**Kick-off: small transport robot for the fleet test table**

Our automation team writes the traffic software for the line's pallet carriers. Every trial on the line stops production, so we want small transport robots that make the same moves on a table-top course. We will build ten a year for our own use.

- **Load:** 1 kg of small parts, at least 3 litres, in boxes that lift off by hand.
- **Motion:** ahead, sideways and turning on the spot, at 1 m/s. The course is level, dry and indoors. Its joints can leave one wheel 5 mm high, and all four wheels must still drive.
- **Energy:** half an hour at 45 W. Our chargers suit 10.8 V lithium packs. A pack changes without tools.
- **Size:** 420 x 320 x 300 mm, to fit our cases, and at most 5.5 kg empty.
- **Given units:** a laser scanner, 77 mm square, with M2.5 holes on a 56 mm square, which needs 220 degrees of free view; and a single-board computer, 85 x 56 mm, with holes 58 x 49 mm apart. The robot joins the plant's WLAN.
- **Stop:** a palm button, reachable with all boxes on, that takes a 50 N push. Stop category 1 to IEC 60204-1, within 0.2 m from full speed.
- **Recognition:** operators must see our carrier in it: white round-ended arms with sloping struts beside the wheels, and boxes on a wooden pallet. This is appearance only. A light on each side shows that it is live, and a flat place of 40 x 15 mm takes the fleet number.
- **Changes:** teams will add brackets and sensors along the frame without drilling.

The cost aim is EUR 3,000 a robot, bought units included. A small prototype workshop makes it. No single tool may cost more than EUR 500, and one technician assembles each robot with hand tools.

**Design reasoning**

**Loads at the brief's limits**

1. I size for 5.5 kg plus 1 kg of load: 6.5 kg, or 64 N. That is 16 N a wheel on average. The parts may all lie in the rear boxes, so I allow 25 N on one wheel. The 50 N push on a stop button near a rear wheel can bring that wheel to about 85 N for a moment (45 N of the push, 40 N of weight).

**Going sideways within 320 mm**

2. Four mecanum wheels of 100 mm, on a wheelbase and track of 200 mm. Two driven wheels with castors can't move sideways, and four steered wheels need eight motors.
3. Each wheel has twelve rollers at 45 degrees. A roller 35 mm long covers 30.5 degrees of the rim, against a pitch of 30, so the next one touches down before the last lifts. Each is a natural rubber tyre on a PA6 core, turning on a 2.5 mm steel pin.
4. An outer-rotor motor sits inside each hub and drives it directly. A gearmotor would add play and noise for torque that isn't needed. 1 m/s is 20 rad/s, or 191 rpm. At 0.085 N m/A, 1.2 A gives the rated 0.1 N m and 2.2 W of heat (1.2² x 1.5 ohm). It takes 3.5 V of the 10.8 V (1.7 V back-EMF plus 1.8 V). Four wheels push with 8 N, while rolling at 3 % of the weight takes 2 N. Sideways the rollers also rub on their pins; at a friction of 0.3 there, it takes about 7 N (√2 x 64 x (0.03 + 0.3 x 1.25 / 7.5)), and turning on the spot half of that. The peak of 0.25 N m a wheel gives 20 N for braking.
5. Two 686 bearings stand either side of the wheel's middle plane. The floor's push wanders 12 mm to each side of that plane along the rollers, so a wheel load of 25 N puts up to 35 N on the outer bearing (25 x 27 / 19.5). Braking adds 13 N (5 x 50 / 19.5), and a push on the stop button makes it about 120 N for a moment. A 686 stands over 400 N at rest.
6. Nylon creeps under a bolt, so the motor and wheel bolts clamp metal only. An M3 at 0.6 N m pulls about 1,000 N (0.6 / (0.2 x 0.003)). Behind the motor this passes through aluminium columns, at 52 MPa on their 19 mm² ends. In the wheel it passes through aluminium sleeves to a 2.5 mm plate. Friction there holds about 6 N m (3,000 N x 0.15 x 13 mm).

**Keeping four wheels down**

7. With a rigid chassis, a 5 mm joint lifts a wheel, and a mecanum drive with a lifted wheel veers. Four sprung wheels would cure that, but with more pieces and a body that leans with its load. Instead the front axle rocks 2 degrees each way on a fixed shaft, which gives 7 mm across the track.
8. The shaft is 8 mm stainless steel, in plastic bushes. Under braking the axle carries about 40 N, 41 mm ahead of the shaft's seat: 1.65 N m on a section modulus of 49 mm³, or 33 MPa. A cross rib in the chassis leads this moment to the front frame spacers.
9. The rails pass above the front wheels. A 3 mm relief under each leaves about 4 mm over the rollers at full swing.

**A frame that takes additions**

10. The frame is 20 mm slotted aluminium profile. Bent sheet would be lighter, but each new bracket would need drilled holes. The slots also hold our own tray, deck and trim.
11. The rails butt against a cross rail in front and against posts behind. The rear stays open for the battery. A 2.5 mm aluminium tray ties the rails together and stands on the chassis through four acetal spacers.
12. The chassis is a PA12 box with 2.5 mm walls. Welded sheet would need separate bosses, a battery bay and a latch, all of which are printed in here.

**Boxes, view and stop**

13. Three crates of 110 x 165 x 83 mm hold the load: one in front under a lid, two stacked behind. Feet 4 mm high drop into the tray or the crate below, so a crate lifts off without a catch.
14. The scanner stands at the front, on a deck above the frame. In the middle it would look into crates ahead and behind. Here the front crate hides about 109 degrees and leaves 251 free. The computer hangs under the same deck, so both come off together after two screws and two plugs.
15. The stop button stands on the right rail, with 26 mm between its head and the crates. Each of its two contacts holds one of two switches in series in the motor supply. The controller first brakes under power, and half a second later the supply drops.
16. The arms and struts copy the carrier but bear no wheel load. They bolt to the rail and are pegged to the chassis. A short crate end on a beech pallet end closes the rear below the tray.

**Energy and leads**

17. A 10.8 V, 2.4 Ah pack slides in from the rear and latches. It holds 25.9 Wh, which is 0.58 h at 45 W.
18. One four-core lead with power and CAN runs to a driver board behind each motor. The front leads cross the swing 26 mm from its axis, so they move only 0.9 mm. The scanner has a USB lead to the computer, and the antenna a coaxial one. The controller lies under a hatch below the front crate.

**Making ten a year with a single mould**

- Housings, hubs, deck, crates, covers and arms: PA12 sintered from powder. This needs no tool and allows undercuts. Seats that need a fit are reamed, and most others get 0.3 mm of play.
- Frame: sawn profile, drilled in a jig, with the ends of side rails and front beams tapped.
- Plates, tray and damping rings: laser-cut flat, without bends.
- Motor carriers, bells, shafts, bearing sleeves and columns: turned. The shaft's bearing seats are ground.
- Roller tyres: pressed round their cores in a simple two-plate tool.
- Bought: motor parts, bearings, scanner, computer, pack, stop button, antenna and profile fittings.

**Assembly and service**

1. Mould the tyres, lay twelve rollers in each wheel, push in the pins and screw on the closing ring.
2. Build each motor. Screw its driver board on, plug the winding while it is in the open, then slide the mount over.
3. Fit the pivot shaft, controller, battery socket and lights in the chassis, then the axle, the drives and the covers. Add the crate end and wheels, with the top rollers forming an X from above.
4. Dress each rail alone, join the frame and bolt it to the chassis.
5. Hook on the deck, plug the leads, close the hatch, and add trim, antenna, battery and crates.

A wheel comes off with three bolts, once the arms and struts of that side are unscrewed and taken off together.

**Check against the brief**

- Load: 1 kg met, even in one crate: 1.4 MPa in its 1.5 mm floor (0.5 x 10 / (100 x 155) x 100² / 1.5²), where PA12 stands about 45. Volume met: about 1.2 litres a crate, 3.6 in all, or just over 3 if filled only up to the grip openings.
- Directions and 1 m/s: met by calculation ahead and turning. Sideways, 7 N of the rated 8 rests on an assumed friction: to be tested, with slide bushes in the rollers if it is higher.
- One wheel 5 mm high: met, 7 mm, once the wheel is up there. Crossing a square 5 mm edge sideways is not met, as the hub lobes clear only 2.5 mm. Such joints get a wedge 100 mm long up to the higher edge, taped down, which I send with the robots; it isn't in the model yet. Over the 28 mm from a roller's touch to the far edge of the lobes it rises 1.4 mm (28 x 5 / 100). Climbing it takes 3.2 N (64 x 5 / 100), or about 10 N with rolling sideways: above the rated 8 N, but within the 20 N peak for a moment. To be tested.
- Half an hour at 45 W: met with a new pack, 0.58 h. Below 87 % of its capacity (22.5 / 25.9) a pack misses it and has to be replaced.
- Pack change without tools: met. The latch should let go at about 5 N, to be tested.
- Size: met, 374 x 289 x 271 mm over screw heads and arms.
- Mass: estimated at 4.7 kg, within 5.5. To be weighed.
- Given units and WLAN: met, with holes 56 x 56 and 58 x 49 mm and a rod antenna. Scanner view: met, 251 degrees. The robot is blind to the rear and close beside its rear wheels, so reversing, moving sideways and turning rely on the fleet software. That software is itself on trial, so running near people is not met: for that the robot needs distance sensors that cover this blind area and stop it unaided. Their number and places, a reach beyond the 0.16 m of braking and the way covered before it starts, and their tie to the stop circuit have to be worked out; the model has none. Until then a robot runs only while nobody reaches over the course. It also runs only on a table with a rim of 18 mm board, screwed on and 60 mm high, as it could otherwise fall on someone's feet. Posts, front beam and arms meet the rim before a wheel can climb it. To topple over it, the centre of gravity, about 110 mm up, would have to rise 102 mm (√(144² + 50²) - 50), and 1 m/s lifts it only 51 mm (1² / (2 x 9.81)). The rim doesn't hold a crate that a knock throws off, so people at the table wear safety shoes. The team has yet to agree to the empty course, the rim and the shoes.
- Stop within 0.2 m: 0.16 m at 6.5 kg (1² x 6.5 / (2 x 20)), before reaction time and wheel inertia. Not shown yet: both have to be worked out and fit in the last 0.04 m. The rollers need a friction of about 0.44 on average, and 0.67 at the rear, which braking relieves of 11 N (20 x 110 / 200). To be tested, as is the stop circuit, which must first be drawn and checked for category 1.
- Button in reach with all boxes on: met, open above and outside, 26 mm off the crates.
- 50 N on the button: at the head's rim it pulls each M4 housing screw with only 60 N (50 x 19 / 8 / 2). By calculation the robot doesn't tip over. At worst the push rocks the body 2 degrees to the axle's stop (2.0 N m against 1.7 from the weight). Then both right wheels hold it, with 1.8 N m against 3.7. To be tested.
- Recognition, side lights, additions without drilling: met, though the pallet shows only at the rear. Number: met, 44 x 18 mm flat on the rail cover.
- EUR 3,000 and the tool limit: not costed. Printing without moulds, standard profile and one motor type serve them, but the parts list and the tyre mould must be priced before release.
- One technician with hand tools: to be tried; bearings and columns need a hand press.

Trade-offs, some still open: there is no holding brake, so the robot is for level tables only. The hub lobes clear the floor by 2.5 mm at most, so loose screws on the course can catch; I have to ask whether it can be swept before each run. Creep of the nylon will take some of the 4 mm above the front wheels. How much is to be worked out; longer frame spacers would give it back. Forty-eight rollers make the wheels the longest job for the technician.

design.py (build123d, millimetres) builds the pieces and their assembly, and ends with product, the parts list, where each made piece names the folder of its shop programs. Its other words: bodies: what moves as one, the first standing still; joins: how the copies of a body hold; joints: a tree, each at 0 in the pose drawn; stops: copies that meet at the end of a range; rolls: how it runs on the floor; cables: drawn only; order: each copy with the way it comes from, and how far; show: about six seconds of the product at work; along: threaded on before the wire is fixed; carries: the load of its use; yearly: how many are made in a year; spec: the ratings, loads, sizes and flows of such a product; drives: what moves each axis; tools: tool points with their payload. Part 1 of 4:

FILE: design.py
"""Miniature transport robot: four mecanum wheels under a profile frame, with a laser scanner and three crates."""
import functools
import math

from build123d import *


# Running gear. The front is at -x, the left side at -y.
WHEEL_R = 50
AXLE_X = 100  # half the wheelbase
TRACK_Y = 100  # half the track
SWING = 2  # degrees that the front axle rocks each way

# Screw holes: clearance, and pilots for thread-forming screws in nylon
CLEAR = {2: 2.4, 2.2: 2.6, 2.5: 2.9, 2.9: 3.3, 3: 3.4, 4: 4.5}
PILOT = {2.2: 1.8, 2.9: 2.3}
INSERT_WALL = 0.5  # a heat-set insert is 1 larger than its thread
LEAD_IN, EDGE = 0.5, 0.3  # chamfers
PRINT_PLAY = 0.3  # of a seat that is used as it is sintered

# Frame: profile 20 x 20, slot 5, core bore for M5
PROFILE, PROFILE_R, CORE_D = 20, 1.5, 4.2
SLOT_W, SLOT_LIP, SLOT_DEEP, SLOT_ROOM, SLOT_SIDE = 5.2, 1.8, 6.3, 11.6, 1.3
END_THREAD, END_THREAD_DEEP, KEY_HOLE = 5, 14, 4
FRAME_FRONT, FRAME_REAR = -194, 178
RAIL_Y, RAIL_Z = 110, 115  # centre lines
FRONT_POST_Y, POST_FOOT, CAP_T = 100, 10, 2
RAIL_TOP, RAIL_BOTTOM = RAIL_Z + PROFILE / 2, RAIL_Z - PROFILE / 2
RAIL_IN, RAIL_OUT = RAIL_Y - PROFILE / 2, RAIL_Y + PROFILE / 2
RAIL_FRONT, RAIL_REAR = FRAME_FRONT + PROFILE, FRAME_REAR - PROFILE
RAIL_START = RAIL_FRONT + PROFILE  # the side rails butt against the cross rail, under the side covers
POST_L, RAIL_L = RAIL_TOP - POST_FOOT, RAIL_REAR - RAIL_START
BEAM_L, CROSS_L, CROSS_X = 2 * FRONT_POST_Y - PROFILE, 2 * RAIL_OUT, RAIL_FRONT + PROFILE / 2  # the cross rail lies under the deck
TONGUE_W, TONGUE_H = SLOT_W - 0.4, 1.5  # locates a piece in a slot
LOCK_L, LOCK_W, LOCK_T, LOCK_TAB = 19, 10, 0.8, 4.8  # anti-twist plate under each end screw, as sold
GUSSET, GUSSET_T, GUSSET_WEB, GUSSET_HOLES = 40, 4.5, 2.5, (10, 14)  # corner bracket behind each front post, as sold
BEAM_ZS = (RAIL_Z, POST_FOOT + PROFILE / 2)
BEAM_BOLT_Y = 50
RELIEF_L, RELIEF_DEEP = 36, 3  # under each side rail, where the front wheel rises
COVER_BOLT_XS, BLOCK_BOLT_X, TRAY_BOLT_X = (-125, -90), 7, 28
BEAM_COVER_L, RAIL_COVER_L, SLOT_COVER_T = 106, 45, 1.5
PANEL_X, PANEL_T, PANEL_Y, PANEL_FOOT, PANEL_RIB, PANEL_RIB_Y, PANEL_BOSS_L = -168, 3, 89, 12, 5, 22, 10
STOP_X, STOP_Y, STOP_Z, STOP_HOLE, STOP_TRAVEL = 80, 124, 164, 16.2, 4  # 16 mm stop button, upright on the right rail, a palm clear of the crates
POD, POD_WALL, POD_TOP, POD_FOOT, POD_EAR_T, POD_BOLT_X, POD_LEAD = 28, 2, 3, 107, 3, 20, (115, 128)  # its housing
STOP_D, STOP_COLLAR, STOP_RISE, STOP_THREAD, STOP_DEEP, STOP_TAB_L, STOP_TABS, STOP_NUT_ZS = 16, 20, 27, 9.5, 28, 6, (8.8, 13.3), (-6, -2)  # as sold

# Deck, side covers and what they carry
DECK_TOP, DECK_T, DECK_REAR, DECK_REAR_Y = 130, 3, -63, 80
DECK_SKIRT_Z, DECK_SKIRT_FRONT, DECK_SKIRT_Y, DECK_SEAM, COAX_CLIP = 108, -147, 96.5, 0.5, (-77, -88, 111)
DECK_SLIDE, DECK_LAND_Y, DECK_LEG, DECK_TOE = 6, 88, (9, 4), 2.5  # it slides back by this much, till its legs hook on the tray
DECK_BOLT_Y, DECK_BOLT_SINK = 18, 2
COVER_REAR, COVER_OUT, COVER_EDGE_Z, COVER_BOTTOM, COVER_WALL = -76, 137, 123.5, 103, 2
SCANNER_X, SCANNER_BASE, SCANNER_CORNER, SCANNER_BASE_H, SCANNER_EAR_H = -119, 77, 25, 11, 7
SCANNER_HEAD_D, SCANNER_H, SCANNER_PITCH, SCANNER_PIP_D = 71, 26.5, 56, 4
SCANNER_EAR_W, SCANNER_RAMP, SCANNER_CROWN = 20, 5, 1  # the hollow round each screw, its sloping flanks, and the dome of the head
SCANNER_LEAD_Y, SCANNER_LEAD_HOLE = 22, 18  # its lead leaves the underside; the hole passes the USB plug
COMPUTER_X, COMPUTER_Z, COMPUTER_W, COMPUTER_L, COMPUTER_T = -112, 117, 56, 85, 1.4
COMPUTER_HOLES = [(x, y) for x in (-24.5, 24.5) for y in (-39, 19)]  # single-board computer, 58 x 49
ANTENNA_AT, ANTENNA_RISE, ANTENNA_L, ANTENNA_D, ANTENNA_TIP_D = (-14, -89.5, 115), 19, 180, 11, 5.5
SMA_D, SMA_PITCH, SMA_HOLE = 6.35, 0.706, 6.6  # RP-SMA, 1/4-36
HOLDER_T, HOLDER_XS, HOLDER_ZS, HOLDER_TAB = 3, (-19, 13), (107, 133), 2.5
HOLDER_ARCH_R, HOLDER_ARCH_TOP = 16, 131.5  # the arched window above the rail
SADDLE_BELOW, SADDLE_ABOVE, SADDLE_END_X = (24, 34), (20, 29), 24  # along the antenna; they take a knock on it

# Crates, tray and pallet
CRATE_W, CRATE_L, CRATE_H, CRATE_WALL, CRATE_RIM = 110, 165, 83, 1.5, 5
CRATE_XS, CRATE_BAND, CRATE_RIB_X, CRATE_RIB_Y, CRATE_RIB = (-5, 106), 6, 37.5, 65, 1.3
GRIP_W, GRIP_H, GRIP_DOWN, GRIP_FRAME = 36, 7.5, 12, 2
FOOT, FOOT_H, FOOT_PLAY, FOOT_LEAD = 14, 4, 0.4, 2
FOOT_PITCH = (CRATE_W - 2 * CRATE_RIM - 2 * FOOT_PLAY - FOOT, CRATE_L - 2 * CRATE_RIM - 2 * FOOT_PLAY - FOOT)
LID_T, LID_INSET, LID_CORNER = 1.2, 2, 7
TRAY_T, TRAY_WING_X, TRAY_WING_Y, TRAY_WINDOW_L, TRAY_REAR_WINDOW = 2.5, 49, 118, 116, 60
TRAY_Z, TRAY_FRONT = RAIL_BOTTOM - TRAY_T, -66
SPACER_X, SPACER_Y, SPACER_D, SPACER_SINK = 42, 91, 8, 1.5
SPACER_HOLE = 3.8  # in the chassis cover, wide enough for what cover and body shrink apart
CRATE_END_X, PEG_X, PEG_Y, PEG_D = 142, 149, 45, 4
PALLET_X, PALLET_W, PALLET_L, PALLET_TOP, PALLET_H = 159.5, 25, 164, 25, 14
PALLET_DECK, PALLET_BLOCK, PALLET_SCREW = 5, 22, (151.5, 44)

BODY_BOTTOM, BODY_TOP, BODY_WALL, BODY_COVER_T, BODY_CORNER, BODY_BILGE, BODY_SEAM_Z = 30, 84, 2.5, 3, 5, 11, 42.5
BODY_FRONT, BODY_REAR, BODY_Y = -52, 140, 57
WING_X, WING_Y, WING_NOTCH_X, WING_NOTCH_W, WING_NOTCH_Z = 47, 97, 13, 4, 44
BODY_FLOOR = BODY_BOTTOM + BODY_WALL
SPACER_H = TRAY_Z - BODY_TOP - BODY_COVER_T + SPACER_SINK
BOSS_D, BOSS_L, COVER_RIB_H, COVER_RIB_Y, COVER_RIB_XS = 7, 10, 7, 47, (56, 100)
HATCH_X, HATCH_SIZE, HATCH_OPENING, HATCH_T, HATCH_PITCH, HATCH_NOTCH = 7, (100, 110), (94, 92), 2, (54, 101), 12  # over the controller
BODY_SCREWS = [(x, y) for x in (BODY_FRONT + 5, BODY_REAR - 5) for y in (5 - BODY_Y, BODY_Y - 5)]
END_SCREWS = [(s * y, z) for s in (-1, 1) for y, z in ((52, 46), (41, 76))]  # hold the crate end
LEAD_HOLE_D, AXLE_LEAD_Y, AXLE_LEAD_Z, COVER_LEAD_X = 14, 24, 61, -35.5
COMB_X, COMB_Z, STOP_CLIP, STOP_LEAD_AT = -48, 95, (40, 68), (24, 68)  # grips for the leads that leave the chassis
LIGHT_Z, LIGHT_W, LIGHT_H, LIGHT_BAND, LIGHT_T, LIGHT_SCREW_X = 65, 54, 28, 4, 2, 12
LIGHT_PANEL_W, LIGHT_PANEL_H, LIGHT_PANEL_T = 61, 39, 3
LIGHT_BOARD_W, LIGHT_BOARD_H, LIGHT_BOARD_Y = 57, 31, 92
LED_XS, LED_ANGLES, LIGHT_BRIDGE = (4, 12), (19, 56), 2.5  # LEDs on the ring's straights and round its ends
BOARD_T = 1.6
CONTROLLER_X, CONTROLLER_Z, CONTROLLER_L, CONTROLLER_W, CONTROLLER_PITCH = 10, 39, 84, 88, (75, 79)
PORTS = {"battery": (34, 0), "front left": (-22, -36), "front right": (-22, 36), "rear left": (22, -36), "rear right": (22, 36),
         "left light": (0, -37), "right light": (0, 37), "computer": (-35, 12), "stop": (-35, -12)}  # on the controller
CONTROLLER_POSTS = [(-35, 0), (37, 11), (-8, -29), (-8, 29)]  # under its sockets
BATTERY_X, BATTERY_L, BATTERY_W, BATTERY_H, BAY_PLAY, BAY_WALL, BAY_ROOF_X = 70, 86, 60, 23, 0.3, 2, 82
LATCH_ROOT, LATCH_X, LATCH_END, LATCH_W, LATCH_T, LATCH_BARB, LATCH_LIFT = 120, 148, 158, 14, 3, 1.2, 3.5  # it lets go at about 5 N
FINGER_W, FINGER_H, FINGER_Z = 17, 21, 46  # room on each side of the battery to pinch it
SOCKET_Z, SOCKET_L, SOCKET_W, SOCKET_H, SOCKET_SCREW_Y, BLADE_Y = 40, 12, 18, 10, 13, 4

# Front axle
AXLE_HALF, AXLE_TOP, AXLE_COVER_T = 38, 76, 2
AXLE_SCREWS = [(x, y) for x in (5 - AXLE_HALF, AXLE_HALF - 5) for y in (-38, 38)]
PIVOT_D, PIVOT_PLAY, PIVOT_COLLAR_D, PIVOT_COLLAR_T, PIVOT_STUB, PIVOT_THREAD_DEEP = 8, 0.05, 14, 2, 16.5, 11
BUSH_OD, BUSH_L, BUSH_FLANGE, BUSH_T, END_PLAY = 10, 10, 15, 1, 0.3
PIVOT_JOURNAL = 2 * (AXLE_HALF + BUSH_T + END_PLAY)
PIVOT_SEAT_X = -AXLE_X + PIVOT_JOURNAL / 2 + PIVOT_COLLAR_T
PIVOT_BOSS_X = PIVOT_SEAT_X + PIVOT_STUB + 0.5
CROSS_RIB_X, CROSS_RIB_ZS = -39, (72, 76)  # rear edge and heights of the rib that takes the pivot's moment to the frame spacers
RETAINER_D, RETAINER_T = 16, 2
HORN_YS, HORN_ZS, HORN_L = (42, 50), (-10, -4), 8
LEDGE_Z = WHEEL_R + HORN_ZS[1] * math.cos(math.radians(SWING)) + HORN_YS[1] * math.sin(math.radians(SWING))

# Wheel drive; z runs outward along the wheel's axis from its middle plane
MOTOR_PLATE_Z, MOTOR_PLATE_T = BODY_Y - TRACK_Y, 2
MOTOR_PLATE_HOLES = [(x, y) for x in (-30, 30) for y in (-12, 18)]
MOUNT_D, MOUNT_BORE, MOUNT_TAIL_W, MOUNT_TAIL_Y, MOUNT_TAIL_Z, MOUNT_VENTS = 50, 45, 32, 32, -24, 5
MOUNT_BOLT_R, MOUNT_BOLT_START, MOUNT_BOSS_D, MOUNT_BOSS_L, MOUNT_VENT_PITCH = 19, 90, 11, 10, 5
COLUMN_D, COLUMN_HOLE, COLUMN_PRESS, COLUMN_FLANGE_D, COLUMN_FLANGE_T = 6.6, 7, 0.06, 9, 1.5  # metal from the plate to the carrier, round each motor bolt
MOTOR_LEAD_Y, MOTOR_LEAD_SLOT, LEAD_COLLAR, PHASE_LEAD_Y, PHASE_HOLE = 8.5, (16, 9), 1, -13.5, 5
CARRIER_BACK, CARRIER_PILOT_Z, CARRIER_FLANGE_Z, CARRIER_NOSE = -18, -16.5, -13, 6.5
STANDOFF_M, STANDOFF_PITCH, STANDOFF_L, STANDOFF_STUD, STANDOFF_FLATS, STANDOFF_DEEP = 2.5, 0.45, 8, 6, 5, 5  # two carry the driver on the carrier's back, as sold
DRIVER_D, DRIVER_Z, DRIVER_NOTCH_D, DRIVER_HOLES = 43, CARRIER_BACK - STANDOFF_L - BOARD_T, COLUMN_D + 1, [(-17.3, 6), (17.3, 6)]
PHASE_PLUG_Y, PHASE_PITCH, PHASE_PLUG_H = -15.2, 2.5, 9.8  # JST XH on the driver's back, with its height when mated
PHASE_NOTCH_W, PHASE_NOTCH_Y = 5, -19  # open at the driver's edge: the plugged lead is laid in from the side before the mount goes over it
CARRIER_PILOT_D, CARRIER_STEP_D, CARRIER_TUBE_D, CARRIER_BORE = MOUNT_BORE - PRINT_PLAY, 20, 17, 11.5
BEARING_BORE, BEARING_OD, BEARING_W = 6, 13, 5  # 686-ZZ, clearance C3
BEARING_SEAT, SHAFT_D = BEARING_OD + 0.01, BEARING_BORE + 0.004  # H7 and k5: the outer rings slide in, and only the turning inner rings are tight
SLEEVE_ZS, BEARING_FLOAT = (CARRIER_BACK + BEARING_W, CARRIER_NOSE - BEARING_W), 0.1  # the sleeve is this much longer than the carrier between its shoulders
SLEEVE_D, SLEEVE_BORE, SLEEVE_STEP = 11, 6.1, 1
SHAFT_RELIEF_D, SHAFT_RELIEF_ZS = 5.8, (-11, -0.5)
STATOR_D, STATOR_Z, STATOR_STACK, STATOR_TEETH, COIL_END, GLUE = 35, -8, 12, 12, 2, 0.05
MAGNETS, MAGNET_T, MAGNET_RING_D, MAGNET_RING_L, AIR_GAP = 14, 1.2, 42, 13, 0.4
BELL_D, BELL_RIM_Z, BELL_SEAT_Z, BELL_ROOM_D, BELL_FLOOR_Z, BELL_FACE_Z = 45, -9, 4.5, 38, 7, 12
HUB_BORE, BELL_PILOT_H, WHEEL_BOLT_R = 12, 3, 13
BELL_PILOT_D = HUB_BORE - 0.1
SENSOR_ROOM = 2.8  # from the driver to the magnet: the angle sensor and 1 of air
SHAFT_END_Z, SHAFT_HEAD_D, SHAFT_HEAD_H, BELL_BORE = DRIVER_Z + BOARD_T + SENSOR_ROOM, 8, 1, 6.5
SHAFT_SEAT_D, SHAFT_SEAT_Z = BELL_BORE - GLUE, BELL_FLOOR_Z + 0.2  # bonded in the bell
SHIM_D, SHIM_T, CLIP_GROOVE_D, CLIP_T, CLIP_GROOVE_W = 8, 0.5, 5, 0.7, 0.75  # E-clip DIN 6799 5; the shim under it is picked from 0.3 to 0.7 to fill the gap to the inner ring
SENSOR_MAGNET_D, SENSOR_MAGNET_H = 4, 2  # magnetised across its diameter

# Mecanum wheel
ROLLERS, ROLLER_ANGLE, ROLLER_PITCH_R, TYRE_L, TYRE_END_D = 12, 45, 42.5, 35, 11.7
TYRE_D = 2 * (WHEEL_R - ROLLER_PITCH_R)
ROLLER_CORE_D, ROLLER_CORE_L, ROLLER_BORE, ROLLER_PLAY = 8, 36, 2.7, 0.3
ROLLER_KEY_Z, ROLLER_KEY_W, ROLLER_KEY_D = 9, 2, 7  # grooves that key the tyre
PIN_D, PIN_L = 2.5, 42
LOBE_R, LOBE_INNER_Z, WHEEL_HALF, CLOSING_Z = 47.5, 11.5, 21.5, -16
LOBE_SHOULDER, LOBE_BLEND = 7.5, 1
LOBE_NOTCH = [(-7, 48.1), (0, 45.6), (6, 41), (9.5, 39.6), (12, 41.5), (12.6, 45.2), (14, 47.1), (17, 48.1)]  # degrees, radius
DRUM_R, DRUM_WALL, DRUM_SPIGOT, HUB_OPEN_R, HUB_WEB, HUB_RIBS, HUB_SCREW_R = 33.8, 2, 1.5, 26.5, 5, 12, 30
HUB_KEY_W = 4  # clocks the inner hub on the drum, so that the pin seats line up
HUB_SLEEVE_D, HUB_SLEEVE_BORE, HUB_SLEEVE_HOLE = 6, 3.2, 5.9  # round spacers M3, as long as the web is high, pressed in flush with its outer face
HUB_LIFT = 0.3  # the web stays this far off the bell, so that the wheel bolts clamp metal only
DAMPER_OD, DAMPER_ID, DAMPER_T, DAMPER_SQUEEZE, DAMPER_STRETCH = 44, 35, 2, 0.3, 0.4  # 50 Shore A, stretched into its groove; it presses the hub against the wheel plate
WHEEL_PLATE_D, WHEEL_PLATE_T, WHEEL_PLATE_KEY = DAMPER_OD, 2.5, 3  # backs the web across the whole ring
WHEEL_PLATE_Z = BELL_FACE_Z + HUB_WEB

# Arms and struts are fixed trim, after the full-size pallet carrier, and bear no wheel load; z runs outward from the arm's back
ARM_Y, ARM_R, ARM_TIP_R, ARM_TIP_X, ARM_SIDE_R, ARM_TILT = 129, 35.5, 9, 83, 400, 2.5
ARM_T, ARM_BEAD, ARM_POCKET, ARM_WALL = 6, 2.5, 4, 2
ARM_SWELL, ARM_SWELL_X, ARM_SWELL_Z, ARM_RING_R, ARM_RING_Z = (39.5, 31), 7, 12, 23.5, 15.5
CAP_R, CAP_FACE_R, CAP_FACE_Z, CAP_RIM_Z, CAP_BOSS_R, CAP_PETALS, CAP_FLANGE_R, CAP_FLANGE_T = 20, 14.5, 10, 14, 5, 5, 27, 2
BRACKET_SCREW_XS = (36, 43)
ARM_POST_X, ARM_POST_D, ARM_POST_L, ARM_PEG_D, ARM_PEG_L, ARM_SOCKET_D = 61, 11, 16, 9, 12, 14  # the arm's inner end is pegged into the chassis
ARM_SCREW_Y, ARM_SCREW_Z = -6.3, -ARM_POST_L - ARM_PEG_L / 2
BRACKET_PLATE = [(29, -14), (20, 30), (20, 33), (30.5, 31), (35, 11), (48, 4), (48, -5), (36, -13)]
BRACKET_HEAD, BRACKET_HEAD_Z = [(20, 30), (19, 41), (27, 46), (31, 37), (30.5, 28)], 10
STRUT_Y, STRUT_TOP, STRUT_SLOPE = 134, (10, 128), 30
TUBE_D, TUBE_L, TUBE_CROSS, TUBE_THREAD_DEEP = 8, 55, 4, 10
ROD_D, ROD_L, ROD_IN, ROD_THREAD_DEEP, ROD_SEAT_T = 4, 30, 8, 6, 3.5
STRUT_PLATE_W, STRUT_PLATE_H, STRUT_PLATE_T, STRUT_PLATE_GAP = 42, 22, 2, (21, 5.5)  # the gap between its two legs
BLOCK_DEPTH, BLOCK_EAR, BLOCK_BACK, BLOCK_SEAT = 19, 8, 11, 4.5

BOTH = (-1, 1)
LOW = (Align.CENTER, Align.CENTER, Align.MIN)
CUT = Mode.SUBTRACT


def block(xs, ys, zs, mode=Mode.ADD):
    """A box between two values on each axis."""
    with Locations(tuple(sum(span) / 2 for span in (xs, ys, zs))):
        Box(*(abs(b - a) for a, b in (xs, ys, zs)), mode=mode)


def rounds(d, span, places=((0, 0),), mode=Mode.ADD, along="Z"):
    """Bosses or holes along an axis, over a span, at places on the other two axes."""
    middle = sum(span) / 2
    centres = [{"X": (middle, a, b), "Y": (a, middle, b), "Z": (a, b, middle)}[along] for a, b in places]
    with Locations(*centres):
        Cylinder(d / 2, abs(span[1] - span[0]), rotation={"X": (0, 90, 0), "Y": (90, 0, 0), "Z": (0, 0, 0)}[along], mode=mode)


def lead_in(d, at, way, size=LEAD_IN):
    """A 45 degree chamfer at the mouth of a bore that runs from at along way."""
    with Locations(Plane(at, z_dir=way)):
        Cone(d / 2 + size, d / 2, size, align=LOW, mode=CUT)


def keyhole(d, xs, y, z, up):
    """A seat along x for a lead, which is pushed in from above (up = 1) or below through a narrower mouth."""
    rounds(d + 0.2, xs, [(y, z)], CUT, "X")
    block(xs, (y - 0.35 * d, y + 0.35 * d), (z, z + up * 4), CUT)


def outline(points, plane=Plane.XY):
    with BuildSketch(plane) as sketch:
        with BuildLine():
            Polyline(*points, close=True)
        make_face()
    return sketch.sketch


def turned(points, mode=Mode.ADD):
    """Revolves a half section of (radius, z) about Z."""
    revolve(outline(points, Plane.XZ), Axis.Z, mode=mode)


def polar(r, degrees):
    return r * math.cos(math.radians(degrees)), r * math.sin(math.radians(degrees))


def circle_of(r, count, start=0):
    return [polar(r, start + k * 360 / count) for k in range(count)]


def corners(w, h, x=0):
    return [(x + a * w / 2, b * h / 2) for a in BOTH for b in BOTH]


def mirrored(points):
    """A half outline and its mirror image in x, as one loop."""
    return [*points, *((-x, y) for x, y in reversed(points))]


# ---------------------------------------------------------------- frame

def profile_points():
    """The outline of the slotted profile, as its extrusion die has it."""
    face, lip, floor = PROFILE / 2, PROFILE / 2 - SLOT_LIP, PROFILE / 2 - SLOT_DEEP
    half_slot = [(SLOT_W / 2, face), (SLOT_W / 2, lip), (SLOT_ROOM / 2, lip), (SLOT_ROOM / 2, lip - SLOT_SIDE), (SLOT_W / 2, floor)]
    side = [(face - PROFILE_R + u, face - PROFILE_R + v) for u, v in (polar(PROFILE_R, a) for a in range(0, 91, 30))] + mirrored(half_slot)
    return [p for turn in (lambda x, y: (x, y), lambda x, y: (-y, x), lambda x, y: (-x, -y), lambda x, y: (y, -x)) for p in (turn(*q) for q in side)]


def profile(length, holes, tapped):
    """A length of profile along z; holes: (diameter, z) across x; tapped: the ends (0 or length) that take M5."""
    with BuildPart() as bar:
        extrude(outline(profile_points()), length, dir=(0, 0, 1))
        rounds(CORE_D, (0, length), mode=CUT)
        for end in tapped:
            rounds(END_THREAD, (end, abs(end - END_THREAD_DEEP)), mode=CUT)
        for d, z in holes:
            rounds(d, (-PROFILE, PROFILE), [(0, z)], CUT, "X")
    return bar.part


POST = (POST_L, [(KEY_HOLE, z - POST_FOOT) for z in BEAM_ZS], [])
SIDE_RAIL = (RAIL_L, [(CLEAR[4], x - RAIL_START) for x in COVER_BOLT_XS], [0, RAIL_L])
FRONT_BEAM = (BEAM_L, [(CLEAR[4], BEAM_L / 2 + s * BEAM_BOLT_Y) for s in BOTH], [0, BEAM_L])
CROSS_RAIL = (CROSS_L, [(KEY_HOLE, CROSS_L / 2 + s * RAIL_Y) for s in BOTH], [])


def make_post():
    return profile(*POST)


RELIEF = tuple(-AXLE_X - RAIL_START + s * RELIEF_L / 2 for s in BOTH)


def make_side_rail():
    with BuildPart() as rail:
        add(profile(*SIDE_RAIL))
        block((-PROFILE, PROFILE), (-PROFILE, RELIEF_DEEP - PROFILE / 2), RELIEF, CUT)
    return rail.part


def make_front_beam():
    return profile(*FRONT_BEAM)


def make_cross_rail():
    return profile(*CROSS_RAIL)


def make_front_panel():
    """Stands in the cross rail's lower slot and is bolted to the lower beam; it hides the chassis from the front"""
    back, top, boss = PANEL_X + PANEL_T, RAIL_BOTTOM - PRINT_PLAY, RAIL_FRONT + PANEL_BOSS_L
    tongue = [CROSS_X + s * TONGUE_W / 2 for s in BOTH]
    bolts = [(s * BEAM_BOLT_Y, BEAM_ZS[1]) for s in BOTH]
    with BuildPart() as panel:
        block((PANEL_X, tongue[1]), (-PANEL_Y, PANEL_Y), (PANEL_FOOT, top))
        for ys in ((-PANEL_RIB_Y, PANEL_RIB_Y), *((s * (PANEL_RIB_Y + PANEL_RIB), s * (PANEL_Y - PANEL_RIB)) for s in BOTH)):
            block((back, tongue[1]), ys, (PANEL_FOOT + 2, top - PANEL_RIB), CUT)
        block(tongue, (10 - PANEL_Y, PANEL_Y - 10), (top, RAIL_BOTTOM + 3))
        rounds(10, (RAIL_FRONT, boss), bolts, along="X")
        rounds(CLEAR[4], (RAIL_FRONT, boss), bolts, CUT, "X")
        rounds(4 + 2 * INSERT_WALL, (boss - 8, boss), bolts, CUT, "X")
        rounds(10, (PANEL_X, back), [(0, WHEEL_R)], CUT, "X")  # for the key of the pivot screw
    return panel.part


def slot_cover(length):
    """A flat strip on top of a profile, with a tongue in its slot; x runs along it."""
    with BuildPart() as cover:
        Box(length, PROFILE - 2 * PRINT_PLAY, SLOT_COVER_T, align=LOW)
        chamfer(cover.edges().group_by(Axis.Z)[-1], 0.4)
        block((4 - length / 2, length / 2 - 4), (-TONGUE_W / 2, TONGUE_W / 2), (-TONGUE_H, 0))
    return cover.part


def make_beam_cover():
    return slot_cover(BEAM_COVER_L)


def make_rail_cover():
    return slot_cover(RAIL_COVER_L)


def make_stop_housing():
    """Stands on the right rail and is bolted to its outer slot; open below, for the button's nut and contacts"""
    xs, ys, inner = (STOP_X - POD / 2, STOP_X + POD / 2), (STOP_Y - POD / 2, STOP_Y + POD / 2), POD - 2 * POD_WALL
    with BuildPart() as housing:
        with BuildSketch(Plane.XY.offset(RAIL_TOP)):
            with Locations((STOP_X, STOP_Y)):
                RectangleRounded(POD, POD, POD_WALL + 1)
        extrude(amount=STOP_Z - RAIL_TOP)
        chamfer(housing.edges().group_by(Axis.Z)[-1], 1)
        for s in BOTH:  # a cheek and an ear on each side, with a tongue in the slot
            wall, bolt = STOP_X + s * inner / 2, STOP_X + s * POD_BOLT_X
            cheek = [(RAIL_OUT, RAIL_TOP), (RAIL_OUT, POD_FOOT), (RAIL_OUT + POD_EAR_T, POD_FOOT), (ys[1] - POD_WALL - 1, RAIL_TOP)]
            extrude(outline(cheek, Plane.YZ.offset(wall)), POD_WALL, dir=(s, 0, 0))
            extrude(outline([(wall, POD_FOOT), (bolt + s * 6, POD_FOOT), (bolt + s * 6, RAIL_TOP), (wall, RAIL_TOP + 16)], Plane.XZ.offset(-RAIL_OUT)), POD_EAR_T, dir=(0, 1, 0))
            block((wall, wall + s * 3), (RAIL_OUT - TONGUE_H, RAIL_OUT), (RAIL_Z - TONGUE_W / 2, RAIL_Z + TONGUE_W / 2))
            rounds(CLEAR[4], (RAIL_OUT, RAIL_OUT + POD_EAR_T), [(bolt, RAIL_Z)], CUT, "Y")
        with BuildSketch(Plane.XY.offset(RAIL_TOP)):
            with Locations((STOP_X, STOP_Y)):
                RectangleRounded(inner, inner, 1)
        extrude(amount=STOP_Z - POD_TOP - RAIL_TOP, mode=CUT)
        rounds(STOP_HOLE, (STOP_Z - POD_TOP, STOP_Z), [(STOP_X, STOP_Y)], CUT)
        keyhole(3.5, (xs[0], xs[0] + POD_WALL), *POD_LEAD, -1)
    return housing.part


DECK_BOLTS = [(CROSS_X, s * DECK_BOLT_Y) for s in BOTH]


def make_deck():
    """Carries the scanner above and the computer below. Its legs hook on the tray and two screws from above hold it, so it comes off by itself."""
    under, edge, front, leg = DECK_TOP - DECK_T, RAIL_IN - DECK_SEAM, RAIL_FRONT + DECK_SEAM, DECK_REAR - DECK_LEG[0]
    half, (clip_x, clip_y, clip_z) = [(front, edge), (COVER_REAR, edge), (DECK_REAR, DECK_REAR_Y)], COAX_CLIP
    scanner, computer = corners(SCANNER_PITCH, SCANNER_PITCH, SCANNER_X), [(COMPUTER_X + x, y) for x, y in COMPUTER_HOLES]
    throat, toe = TRAY_FRONT - DECK_SEAM, TRAY_Z - PRINT_PLAY
    hook = [(leg, under), (leg, toe - DECK_TOE), (DECK_REAR + 1, toe - DECK_TOE), (DECK_REAR + 1, toe - 1), (DECK_REAR, toe), (throat, toe), (throat, RAIL_BOTTOM),
            (DECK_REAR - 1, RAIL_BOTTOM), (DECK_REAR, RAIL_BOTTOM + 1), (DECK_REAR, under)]
    with BuildPart() as deck:
        extrude(outline([*half, *((x, -y) for x, y in reversed(half))], Plane.XY.offset(under)), DECK_T, dir=(0, 0, 1))
        chamfer(deck.edges().group_by(Axis.Z)[0].filter_by(Axis.X), 1)
        block((front + DECK_SLIDE, DECK_SKIRT_FRONT), (-DECK_LAND_Y, DECK_LAND_Y), (RAIL_TOP, under))  # lies on the cross rail
        block((DECK_REAR - 2, DECK_REAR), (-DECK_REAR_Y, DECK_REAR_Y), (DECK_SKIRT_Z + 10, under))
        for s in BOTH:
            block((DECK_SKIRT_FRONT, COVER_REAR), (s * (DECK_SKIRT_Y - DECK_T), s * DECK_SKIRT_Y), (DECK_SKIRT_Z, under))
            extrude(outline(hook, Plane.XZ.offset(-s * DECK_REAR_Y)), DECK_LEG[1], dir=(0, -s, 0))
            block((DECK_SKIRT_FRONT, DECK_REAR), (s * 59, s * 61), (under - 5, under))  # ribs
        block((clip_x - 1.5, clip_x + 1.5), (clip_y - 3, clip_y + 3), (DECK_SKIRT_Z, under))
        keyhole(1.4, (clip_x - 1.5, clip_x + 1.5), clip_y, clip_z, -1)
        rounds(8, (RAIL_TOP, under), scanner)
        rounds(2.5 + 2 * INSERT_WALL, (RAIL_TOP, DECK_TOP), scanner, CUT)
        rounds(5.5, (COMPUTER_Z, under), computer)
        rounds(PILOT[2.2], (COMPUTER_Z, COMPUTER_Z + 7), computer, CUT)
        rounds(SCANNER_LEAD_HOLE, (under, DECK_TOP), [(SCANNER_X, SCANNER_LEAD_Y)], CUT)
        rounds(CLEAR[3], (RAIL_TOP, DECK_TOP), DECK_BOLTS, CUT)
        rounds(6.2, (DECK_TOP - DECK_BOLT_SINK, DECK_TOP), DECK_BOLTS, CUT)
    return deck.part


def make_side_cover():
    """The sloping wedge on the rail beside the deck; y runs outward."""
    half, middle = (COVER_REAR - RAIL_FRONT) / 2, (COVER_REAR + RAIL_FRONT) / 2
    section = [(RAIL_IN, DECK_TOP), (RAIL_IN, RAIL_TOP), (RAIL_OUT, RAIL_TOP), (RAIL_OUT, COVER_BOTTOM), (COVER_OUT, COVER_BOTTOM), (COVER_OUT, COVER_EDGE_Z)]
    bolts = sorted({(s * (x - middle), RAIL_Z) for x in COVER_BOLT_XS for s in BOTH})  # one cover serves both sides
    with BuildPart() as cover:
        extrude(outline(section, Plane.YZ), half, both=True)
        block((COVER_WALL - half, half - COVER_WALL), (RAIL_OUT, COVER_OUT - COVER_WALL), (COVER_BOTTOM, COVER_EDGE_Z - COVER_WALL), CUT)
        rounds(10, (RAIL_OUT, COVER_OUT - COVER_WALL), bolts, along="Y")
        rounds(4 + 2 * INSERT_WALL, (RAIL_OUT, RAIL_OUT + 12), bolts, CUT, "Y")
        block((-8, 8), (RAIL_Y - TONGUE_W / 2, RAIL_Y + TONGUE_W / 2), (RAIL_TOP - TONGUE_H, RAIL_TOP))  # tongue in the rail's top slot
    return cover.part


def make_crate_tray():
    """Ties the rails to the chassis; the crates' feet drop into its small windows, and the hatch lifts out through the front one"""
    front, rear = TRAY_FRONT, CRATE_XS[1] + CRATE_W / 2
    with BuildPart() as tray:
        with BuildSketch() as plate:
            with Locations(((front + rear) / 2, 0)):
                Rectangle(rear - front, CRATE_L)
            Rectangle(2 * TRAY_WING_X, 2 * TRAY_WING_Y)
            fillet(plate.vertices(), 3)
            for x, width in ((HATCH_X, HATCH_SIZE[0] + 6), (CRATE_XS[1], TRAY_REAR_WINDOW)):
                with Locations((x, 0)):
                    RectangleRounded(width, TRAY_WINDOW_L, 6, mode=CUT)
            with Locations(*[(x, 0) for x in CRATE_XS]):
                with GridLocations(*FOOT_PITCH, 2, 2):
                    RectangleRounded(FOOT + 2 * FOOT_PLAY, FOOT + 2 * FOOT_PLAY, 1, mode=CUT)
        extrude(amount=TRAY_T)
        rounds(CLEAR[4], (0, TRAY_T), corners(2 * TRAY_BOLT_X, 2 * RAIL_Y) + [(PEG_X, s * PEG_Y) for s in BOTH], CUT)
        rounds(CLEAR[3], (0, TRAY_T), corners(2 * SPACER_X, 2 * SPACER_Y), CUT)
    return tray.part


def make_frame_spacer():
    with BuildPart() as spacer:
        Cylinder(SPACER_D / 2, SPACER_H, align=LOW)
        chamfer(spacer.edges().group_by(Axis.Z)[0], LEAD_IN)
        rounds(CLEAR[3], (0, SPACER_H), mode=CUT)
    return spacer.part


ANTENNA_PLANE = Plane(ANTENNA_AT, x_dir=(0, 1, 0), z_dir=(math.cos(math.radians(ANTENNA_RISE)), 0, math.sin(math.radians(ANTENNA_RISE))))


def make_antenna_holder():
    wall = HOLDER_T - RAIL_IN
    with BuildPart() as holder:
        block(HOLDER_XS, (-RAIL_IN, wall), HOLDER_ZS)
        fillet(holder.edges().filter_by(Axis.Y), 1.5)
        with BuildSketch(Plane.XZ.offset(RAIL_IN)):
            with Locations((sum(HOLDER_XS) / 2, HOLDER_ARCH_TOP - HOLDER_ARCH_R)):
                Circle(HOLDER_ARCH_R)
            split(bisect_by=Plane.XZ.offset(-RAIL_TOP), keep=Keep.BOTTOM)
        extrude(amount=HOLDER_T, dir=(0, 1, 0), mode=CUT)
        with BuildSketch(ANTENNA_PLANE):
            with Locations((-1.5, 0)):
                RectangleRounded(15, 12, 1)
            Circle(SMA_HOLE / 2, mode=CUT)
        extrude(amount=-HOLDER_TAB)
        block((0, SADDLE_END_X), (-RAIL_IN, wall), (HOLDER_ZS[0], RAIL_TOP))
        with Locations(ANTENNA_PLANE):
            for ups, along in (((-10.5, 2), SADDLE_BELOW), ((0, 9.5), SADDLE_ABOVE)):
                block((-RAIL_IN - ANTENNA_AT[1], 4), ups, along)
            rounds(ANTENNA_D + 2 * PRINT_PLAY, (SADDLE_ABOVE[0], SADDLE_BELOW[1]), mode=CUT)
        for xs in ((HOLDER_XS[0] + 2, -7), (11, SADDLE_END_X - 2)):  # tongues in the rail's inner slot
            block(xs, (-RAIL_IN - TONGUE_H, -RAIL_IN), (RAIL_Z - TONGUE_W / 2, RAIL_Z + TONGUE_W / 2))
        rounds(CLEAR[4], (-RAIL_IN, wall), [(0, RAIL_Z)], CUT, "Y")
    return holder.part


# ---------------------------------------------------------------- crates

def crate_shell(height):
    """An open box with a foot rim, two top rims and upright ribs."""
    inner = (CRATE_W - 2 * CRATE_RIM, CRATE_L - 2 * CRATE_RIM)
    with BuildPart() as shell:
        with BuildSketch():
            RectangleRounded(inner[0] + 2 * CRATE_WALL, inner[1] + 2 * CRATE_WALL, 4)
            with GridLocations(2 * CRATE_RIB_X, 0, 2, 1):
                Rectangle(CRATE_RIB, CRATE_L - 2)
            with GridLocations(0, 2 * CRATE_RIB_Y, 1, 2):
                Rectangle(CRATE_W - 2, CRATE_RIB)
        extrude(amount=height)
        for z, inset in ((0, 1), (height - CRATE_BAND - CRATE_WALL, 1), (height - CRATE_WALL, 0)):
            with BuildSketch(Plane.XY.offset(z)):
                RectangleRounded(CRATE_W - inset, CRATE_L - inset, 4)
            extrude(amount=CRATE_WALL)
        with BuildSketch(Plane.XY.offset(CRATE_WALL)):
            RectangleRounded(*inner, 2.5)
        extrude(amount=height, mode=CUT)
    return shell.part


def make_crate():
    grip_z = CRATE_H - GRIP_DOWN
    with BuildPart() as crate:
        add(crate_shell(CRATE_H))
        for s in BOTH:
            block((-GRIP_W / 2 - GRIP_FRAME, GRIP_W / 2 + GRIP_FRAME), (s * (CRATE_L / 2 - CRATE_RIM), s * (CRATE_L / 2 - 1)), (grip_z - GRIP_H / 2 - GRIP_FRAME, CRATE_H - CRATE_BAND))
        block((-GRIP_W / 2, GRIP_W / 2), (-CRATE_L, CRATE_L), (grip_z - GRIP_H / 2, grip_z + GRIP_H / 2), CUT)
        with BuildSketch():
            with GridLocations(*FOOT_PITCH, 2, 2):
                RectangleRounded(FOOT, FOOT, 2.5)
        extrude(amount=-FOOT_H)
        chamfer(crate.edges().group_by(Axis.Z)[0], FOOT_LEAD)
    return crate.part


def make_lid():
    """Lies on the crate's long rims, and leaves its end rims and corners bare."""
    lip = (CRATE_W - 2 * CRATE_RIM - 2 * FOOT_PLAY, CRATE_L - 2 * CRATE_RIM - 2 * FOOT_PLAY)
    with BuildPart() as lid:
        with BuildSketch():
            RectangleRounded(*lip, 2.5)
            RectangleRounded(CRATE_W - 2 * LID_INSET, lip[1] - 2 * LID_CORNER, 1)
        extrude(amount=LID_T)
        with BuildSketch():
            RectangleRounded(*lip, 2.5)
        extrude(amount=-FOOT_H)
        chamfer(lid.edges().group_by(Axis.Z)[0], FOOT_LEAD)
        with BuildSketch():  # leaves a lip and two ribs
            RectangleRounded(*(size - 2 * (FOOT_LEAD + 1) for size in lip), 1)
            with GridLocations(0, lip[1] / 3, 1, 2):
                Rectangle(lip[0], CRATE_WALL, mode=CUT)
        extrude(amount=-FOOT_H, mode=CUT)
    return lid.part


def make_crate_end():
    """The rear end of a crate, which hides the chassis and props the tray; its origin is that of a whole crate."""
    height, x0, z0 = TRAY_Z - PALLET_TOP, CRATE_XS[1], PALLET_TOP
    cut, wall = CRATE_END_X - x0, CRATE_W / 2 - CRATE_RIM
    screws, pallet = [(y, z - z0) for y, z in END_SCREWS], [(PALLET_SCREW[0] - x0, s * PALLET_SCREW[1]) for s in BOTH]
    with BuildPart() as end:
        add(crate_shell(height))
        block((-CRATE_W, cut), (-CRATE_L, CRATE_L), (0, height), CUT)
        block((cut, wall + 1), (FOOT - FOOT_PITCH[1] / 2, FOOT_PITCH[1] / 2 - FOOT), (height - 2, height))  # between the feet of the crate above
        rounds(PEG_D, (height, height + TRAY_T - 0.2), [(PEG_X - x0, s * PEG_Y) for s in BOTH])  # dowels for the frame
        chamfer(end.edges().group_by(Axis.Z)[-1], 1)
        rounds(9, (BODY_REAR - x0, wall + 1), screws, along="X")
        rounds(BOSS_D, (0, 10), pallet)
        rounds(PILOT[2.9], (0, 8.7), pallet, CUT)
        rounds(CLEAR[2.9], (0, CRATE_W), screws, CUT, "X")
        rounds(6.2, (BODY_REAR + 3 - x0, CRATE_W), screws, CUT, "X")
        block((0, CRATE_W), (-BATTERY_W / 2 - 2, BATTERY_W / 2 + 2), (BODY_FLOOR - 2 - z0, BODY_FLOOR + BATTERY_H + 10 - z0), CUT)  # battery window
        with BuildSketch(Plane.YZ):
            with Locations((0, FINGER_Z - z0)):
                RectangleRounded(BATTERY_W + 2 * FINGER_W, FINGER_H, 5)
        extrude(amount=CRATE_W, mode=CUT)
        for s in BOTH:
            rounds(2 * WHEEL_R + 6, (s * (TRACK_Y - WHEEL_HALF - 3), s * TRACK_Y), [(AXLE_X - x0, WHEEL_R - z0)], CUT, "Y")  # wheel arches
    return end.part


FORK_W = (PALLET_L - 3 * PALLET_BLOCK) / 2
FORK_Y = (PALLET_BLOCK + FORK_W) / 2
PALLET_HOLES = [(PALLET_SCREW[0] - PALLET_X, s * PALLET_SCREW[1]) for s in BOTH]


def make_pallet_end():
    with BuildPart() as pallet:
        Box(PALLET_W, PALLET_L, PALLET_H, align=LOW)
        with Locations(*[(0, s * FORK_Y) for s in BOTH]):
            Box(PALLET_W, FORK_W, PALLET_H - PALLET_DECK, align=LOW, mode=CUT)
        rounds(CLEAR[2.9], (0, PALLET_H), PALLET_HOLES, CUT)
    return pallet.part


# ---------------------------------------------------------------- chassis

def body_plan(z, inset=0):
    with BuildSketch(Plane.XY.offset(z)) as plan:
        with Locations(((BODY_FRONT + BODY_REAR) / 2, 0)):
            Rectangle(BODY_REAR - BODY_FRONT - 2 * inset, 2 * (BODY_Y - inset))
        Rectangle(2 * (WING_X - inset), 2 * (WING_Y - inset))
        fillet([v for v in plan.vertices() if abs(v.Y) > BODY_Y or abs(v.X) > WING_X], BODY_CORNER - inset - 0.5)
    return plan.sketch


def body_form(inset):
    """The chassis outside, or the room in it, with the sides rolled under."""
    with BuildPart() as form:
        extrude(body_plan(BODY_BOTTOM + inset, inset), BODY_TOP - BODY_BOTTOM - inset)
        with BuildSketch(Plane.YZ):
            with Locations((0, BODY_TOP)):
                RectangleRounded(2 * (WING_Y - inset), 2 * (BODY_TOP - BODY_BOTTOM - inset), BODY_BILGE - inset)
        extrude(amount=2 * BODY_REAR, both=True, mode=Mode.INTERSECT)
    return form.part


def motor_seats(x, z):
    """In both side walls of a housing: bosses for a motor plate, holes for its bolt heads, and the lead's slot, whose collar locates the plate."""
    screws = [(x + u, z + v) for u, v in MOTOR_PLATE_HOLES]
    for s in BOTH:
        wall = (s * (BODY_Y - BODY_WALL), s * BODY_Y)
        rounds(BOSS_D, (s * (BODY_Y - BOSS_L), s * BODY_Y), screws, along="Y")
        rounds(PILOT[2.9], (s * (BODY_Y - BOSS_L + 1), s * BODY_Y), screws, CUT, "Y")
        rounds(6, wall, [(x + u, z + v) for u, v in circle_of(MOUNT_BOLT_R, 3, MOUNT_BOLT_START)], CUT, "Y")
        for grow, mode in ((LEAD_COLLAR, Mode.ADD), (0, CUT)):
            w, h = (size / 2 + grow for size in MOTOR_LEAD_SLOT)
            block((x - w, x + w), (wall[0], s * (BODY_Y + MOTOR_PLATE_T)), (z + MOTOR_LEAD_Y - h, z + MOTOR_LEAD_Y + h), mode)


SOCKET_SCREWS = [(BATTERY_X - SOCKET_L / 2 - 1, s * SOCKET_SCREW_Y) for s in BOTH]

def make_chassis_body():
    bay, roof = BATTERY_W / 2 + BAY_PLAY, BODY_FLOOR + BATTERY_H + BAY_PLAY
    spacers, board = corners(2 * SPACER_X, 2 * SPACER_Y), corners(*CONTROLLER_PITCH, CONTROLLER_X)
    lights = [(s * LIGHT_SCREW_X, LIGHT_Z) for s in BOTH]
    with BuildPart() as body:
        add(body_form(0))
        add(body_form(BODY_WALL), mode=CUT)
        for s in BOTH:  # side lights, seam and the notches under it
            block((-LIGHT_BOARD_W / 2 - 2.5, LIGHT_BOARD_W / 2 + 2.5), (s * (LIGHT_BOARD_Y - 4), s * WING_Y), (LIGHT_Z - LIGHT_BOARD_H / 2 - 2.5, BODY_TOP))
            block((-LIGHT_BOARD_W / 2 - 0.5, LIGHT_BOARD_W / 2 + 0.5), (s * (LIGHT_BOARD_Y - 2), s * WING_Y), (LIGHT_Z - LIGHT_BOARD_H / 2 - 0.5, LIGHT_Z + LIGHT_BOARD_H / 2 + 0.5), CUT)
            rounds(5.5, (s * (LIGHT_BOARD_Y - 9), s * LIGHT_BOARD_Y), lights, along="Y")
            rounds(PILOT[2.2], (s * (LIGHT_BOARD_Y - 8), s * LIGHT_BOARD_Y), lights, CUT, "Y")
            rounds(LEAD_HOLE_D, (s * (LIGHT_BOARD_Y - 4), s * LIGHT_BOARD_Y), [(0, LIGHT_Z)], CUT, "Y")
            block((-WING_X, WING_X), (s * (WING_Y - 0.6), s * WING_Y), (BODY_SEAM_Z - 0.4, BODY_SEAM_Z + 0.4), CUT)
            for x in (-WING_NOTCH_X, WING_NOTCH_X):
                block((x - WING_NOTCH_W / 2, x + WING_NOTCH_W / 2), (s * (WING_Y - 1), s * WING_Y), (BODY_BOTTOM, WING_NOTCH_Z), CUT)
                rounds(WING_NOTCH_W, (s * (WING_Y - 1), s * WING_Y), [(x, WING_NOTCH_Z)], CUT, "Y")
            block((BODY_FRONT - HORN_L, BODY_FRONT + 1), (s * (HORN_YS[0] - 2), s * (HORN_YS[1] + 2)), (LEDGE_Z, LEDGE_Z + 6))  # swing stops
        with Locations(*ARM_SEATS):  # sockets for the arms' pegs
            rounds(ARM_SOCKET_D, (WING_Y - 7 - ARM_Y, -ARM_POST_L))
            rounds(ARM_PEG_D + PRINT_PLAY, (-ARM_POST_L - ARM_PEG_L - 1, -ARM_POST_L), mode=CUT)
            lead_in(ARM_PEG_D + PRINT_PLAY, (0, 0, -ARM_POST_L), (0, 0, -1))
            rounds(CLEAR[2.9], (-ARM_SOCKET_D, 0), [(0, ARM_SCREW_Z)], CUT, "Y")
            rounds(6.2, (-ARM_SOCKET_D, ARM_SCREW_Y), [(0, ARM_SCREW_Z)], CUT, "Y")
        # pivot boss and its ribs
        rounds(20, (PIVOT_SEAT_X, PIVOT_BOSS_X), [(0, WHEEL_R)], along="X")
        block((BODY_FRONT, PIVOT_BOSS_X - 1), (-2, 2), (BODY_FLOOR, BODY_TOP - 10))
        block((BODY_FRONT + 1, PIVOT_BOSS_X - 1), (1 - BODY_Y, BODY_Y - 1), (WHEEL_R - 1.5, WHEEL_R + 1.5))
        for wall, half in ((BODY_FRONT, BODY_Y - 2), (-WING_X, SPACER_Y)):
            block((wall + 1, CROSS_RIB_X), (-half, half), CROSS_RIB_ZS)
        rounds(PIVOT_D, (PIVOT_SEAT_X, PIVOT_BOSS_X), [(0, WHEEL_R)], CUT, "X")
        lead_in(PIVOT_D, (PIVOT_SEAT_X, 0, WHEEL_R), (1, 0, 0))
        rounds(LEAD_HOLE_D, (BODY_FRONT, BODY_FRONT + BODY_WALL), [(s * AXLE_LEAD_Y, AXLE_LEAD_Z) for s in BOTH], CUT, "X")
        # battery bay with its latch tongue
        block((BATTERY_X - BAY_WALL, BODY_REAR), (-bay - BAY_WALL, bay + BAY_WALL), (BODY_FLOOR, roof + BAY_WALL))
        block((BATTERY_X, BODY_REAR), (-bay, bay), (BODY_FLOOR, roof), CUT)
        block((BATTERY_X - BAY_WALL, BAY_ROOF_X), (-SOCKET_SCREW_Y - 5, SOCKET_SCREW_Y + 5), (SOCKET_Z, roof + BAY_WALL), CUT)
        block((LATCH_ROOT - 12, LATCH_ROOT), (-bay, bay), (roof, roof + LATCH_T + 2))
        block((LATCH_ROOT, BODY_REAR), (-LATCH_W / 2 - 1, LATCH_W / 2 + 1), (roof, roof + LATCH_T + 3), CUT)
        barb = roof - BAY_PLAY - LATCH_BARB
        tongue = [(LATCH_ROOT, roof), (LATCH_X, roof), (LATCH_X, barb), (LATCH_X + 1, barb), (LATCH_X + 4, roof),
                  (LATCH_END, roof + LATCH_LIFT), (LATCH_END, roof + LATCH_LIFT + LATCH_T), (LATCH_X + 4, roof + LATCH_T), (LATCH_ROOT, roof + LATCH_T)]
        extrude(outline(tongue, Plane.XZ), LATCH_W / 2, both=True)
        # screw bosses
        motor_seats(AXLE_X, WHEEL_R)
        rounds(BOSS_D, (BODY_REAR - 12, BODY_REAR), END_SCREWS, along="X")
        rounds(BOSS_D + 1, (BODY_TOP - BOSS_L, BODY_TOP), BODY_SCREWS)
        rounds(9, (BODY_TOP - 12, BODY_TOP), spacers)
        rounds(BOSS_D, (BODY_FLOOR, CONTROLLER_Z), board)
        rounds(4, (BODY_FLOOR, CONTROLLER_Z), [(CONTROLLER_X + x, y) for x, y in CONTROLLER_POSTS])
        rounds(BOSS_D, (BODY_FLOOR, SOCKET_Z), SOCKET_SCREWS)
        rounds(PILOT[2.9], (BODY_REAR - 11, BODY_REAR), END_SCREWS, CUT, "X")
        rounds(PILOT[2.9], (BODY_TOP - 8, BODY_TOP), BODY_SCREWS, CUT)
        rounds(PILOT[2.9], (BODY_FLOOR, SOCKET_Z), SOCKET_SCREWS, CUT)
        rounds(PILOT[2.2], (BODY_FLOOR, CONTROLLER_Z), board, CUT)
        rounds(3 + 2 * INSERT_WALL, (BODY_TOP - 8, BODY_TOP), spacers, CUT)
    return body.part


HATCH_SCREWS = corners(*HATCH_PITCH, HATCH_X)


def make_chassis_cover():
    comb_z, spacers = COMB_Z - BODY_TOP, corners(2 * SPACER_X, 2 * SPACER_Y)
    with BuildPart() as cover:
        extrude(body_plan(0), BODY_COVER_T)
        for s in BOTH:  # locating lips
            inside = BODY_Y - BODY_WALL - PRINT_PLAY
            block((WING_X + 8, BODY_REAR - 20), (s * (inside - 2), s * inside), (-3, 0))
            inside = WING_X - BODY_WALL - PRINT_PLAY
            for t in BOTH:
                block((t * (inside - 2), t * inside), (s * (BODY_Y + 5), s * (SPACER_Y - 10)), (-3, 0))
            block((BODY_FRONT + 11, BODY_REAR - 11), (s * COVER_RIB_Y, s * (COVER_RIB_Y + 2)), (-COVER_RIB_H, 0))  # ribs
            block((-1, 1), (s * COVER_RIB_Y, s * (SPACER_Y - 10)), (-COVER_RIB_H, 0))
        for x in COVER_RIB_XS:
            block((x - 1, x + 1), (-COVER_RIB_Y, COVER_RIB_Y), (-COVER_RIB_H, 0))
        rounds(BOSS_D - 0.5, (-COVER_RIB_H, 0), HATCH_SCREWS)
        with BuildSketch():
            with Locations((HATCH_X, 0)):
                RectangleRounded(*HATCH_OPENING, 3)
        extrude(amount=BODY_COVER_T, mode=CUT)
        for x, y in ((COMB_X, 0), STOP_CLIP):
            block((x - 2, x + 2), (y - 4, y + 4), (BODY_COVER_T, comb_z + 3.5))
            keyhole(3.5, (x - 2, x + 2), y, comb_z, 1)
        rounds(LEAD_HOLE_D, (0, BODY_COVER_T), [STOP_LEAD_AT], CUT)
        rounds(PILOT[2.9], (1 - COVER_RIB_H, BODY_COVER_T), HATCH_SCREWS, CUT)
        rounds(CLEAR[2.9], (0, BODY_COVER_T), BODY_SCREWS, CUT)
        rounds(SPACER_HOLE, (0, BODY_COVER_T), spacers, CUT)
        rounds(SPACER_D + PRINT_PLAY, (BODY_COVER_T - SPACER_SINK, BODY_COVER_T), spacers, CUT)
    return cover.part


def make_hatch():
    """Under the front crate; it opens on the fuse, the plugs and the controller, and its notch lets the leads stay plugged in"""
    lip = [size - 2 * PRINT_PLAY for size in HATCH_OPENING]
    with BuildPart() as hatch:
        with BuildSketch():
            RectangleRounded(*HATCH_SIZE, 4)
            with GridLocations(7, 0, 7, 1):
                SlotOverall(50, 3, rotation=90, mode=CUT)  # vents
        extrude(amount=HATCH_T)
        with BuildSketch():
            RectangleRounded(*lip, 3)
            RectangleRounded(lip[0] - 4, lip[1] - 4, 1, mode=CUT)
        extrude(amount=-BODY_COVER_T)
        with BuildSketch():
            with Locations((-HATCH_SIZE[0] / 2, 0)):
                RectangleRounded(2 * HATCH_NOTCH, HATCH_NOTCH + 2, 3)
        extrude(amount=BODY_COVER_T, both=True, mode=CUT)
        rounds(CLEAR[2.9], (0, HATCH_T), corners(*HATCH_PITCH), CUT)
    return hatch.part


def light_band(grow=0):
    with BuildSketch() as band:
        SlotOverall(LIGHT_W + 2 * grow, LIGHT_H + 2 * grow)
        SlotOverall(LIGHT_W - 2 * (LIGHT_BAND + grow), LIGHT_H - 2 * (LIGHT_BAND + grow), mode=CUT)
    return band.sketch


LIGHT_SCREWS = [(s * LIGHT_SCREW_X, 0) for s in BOTH]
LIGHT_SCREW_SEAT = 1.2


def make_light_panel():
    with BuildPart() as panel:
        with BuildSketch():
            RectangleRounded(LIGHT_PANEL_W, LIGHT_PANEL_H, 2)
        extrude(amount=LIGHT_PANEL_T)
        chamfer(panel.edges().group_by(Axis.Z)[-1], 0.6)
        extrude(light_band(PRINT_PLAY).moved(Pos(0, 0, LIGHT_PANEL_T)), -LIGHT_T, mode=CUT)
        with BuildSketch():  # open to the LEDs, but for four bridges
            add(light_band(-0.5))
            Rectangle(LIGHT_BRIDGE, LIGHT_PANEL_H, mode=CUT)
            Rectangle(LIGHT_PANEL_W, LIGHT_BRIDGE, mode=CUT)
        extrude(amount=LIGHT_PANEL_T, mode=CUT)
        rounds(6.6, (LIGHT_BOARD_Y + BOARD_T - WING_Y, 0), LIGHT_SCREWS)
        rounds(CLEAR[2.2], (-5, LIGHT_PANEL_T), LIGHT_SCREWS, CUT)
        rounds(4.8, (LIGHT_SCREW_SEAT, LIGHT_PANEL_T), LIGHT_SCREWS, CUT)
    return panel.part


def make_light_ring():
    with BuildPart() as ring:
        extrude(light_band(), LIGHT_T)
    return ring.part


def make_light_board():
    with BuildPart() as board:
        with BuildSketch():
            RectangleRounded(LIGHT_BOARD_W, LIGHT_BOARD_H, 2)
        extrude(amount=BOARD_T)
        rounds(2.7, (0, BOARD_T), LIGHT_SCREWS, CUT)
    return board.part


def make_controller():
    with BuildPart() as board:
        with BuildSketch():
            RectangleRounded(CONTROLLER_L, CONTROLLER_W, 3)
        extrude(amount=BOARD_T)
        rounds(2.7, (0, BOARD_T), corners(*CONTROLLER_PITCH), CUT)
    return board.part
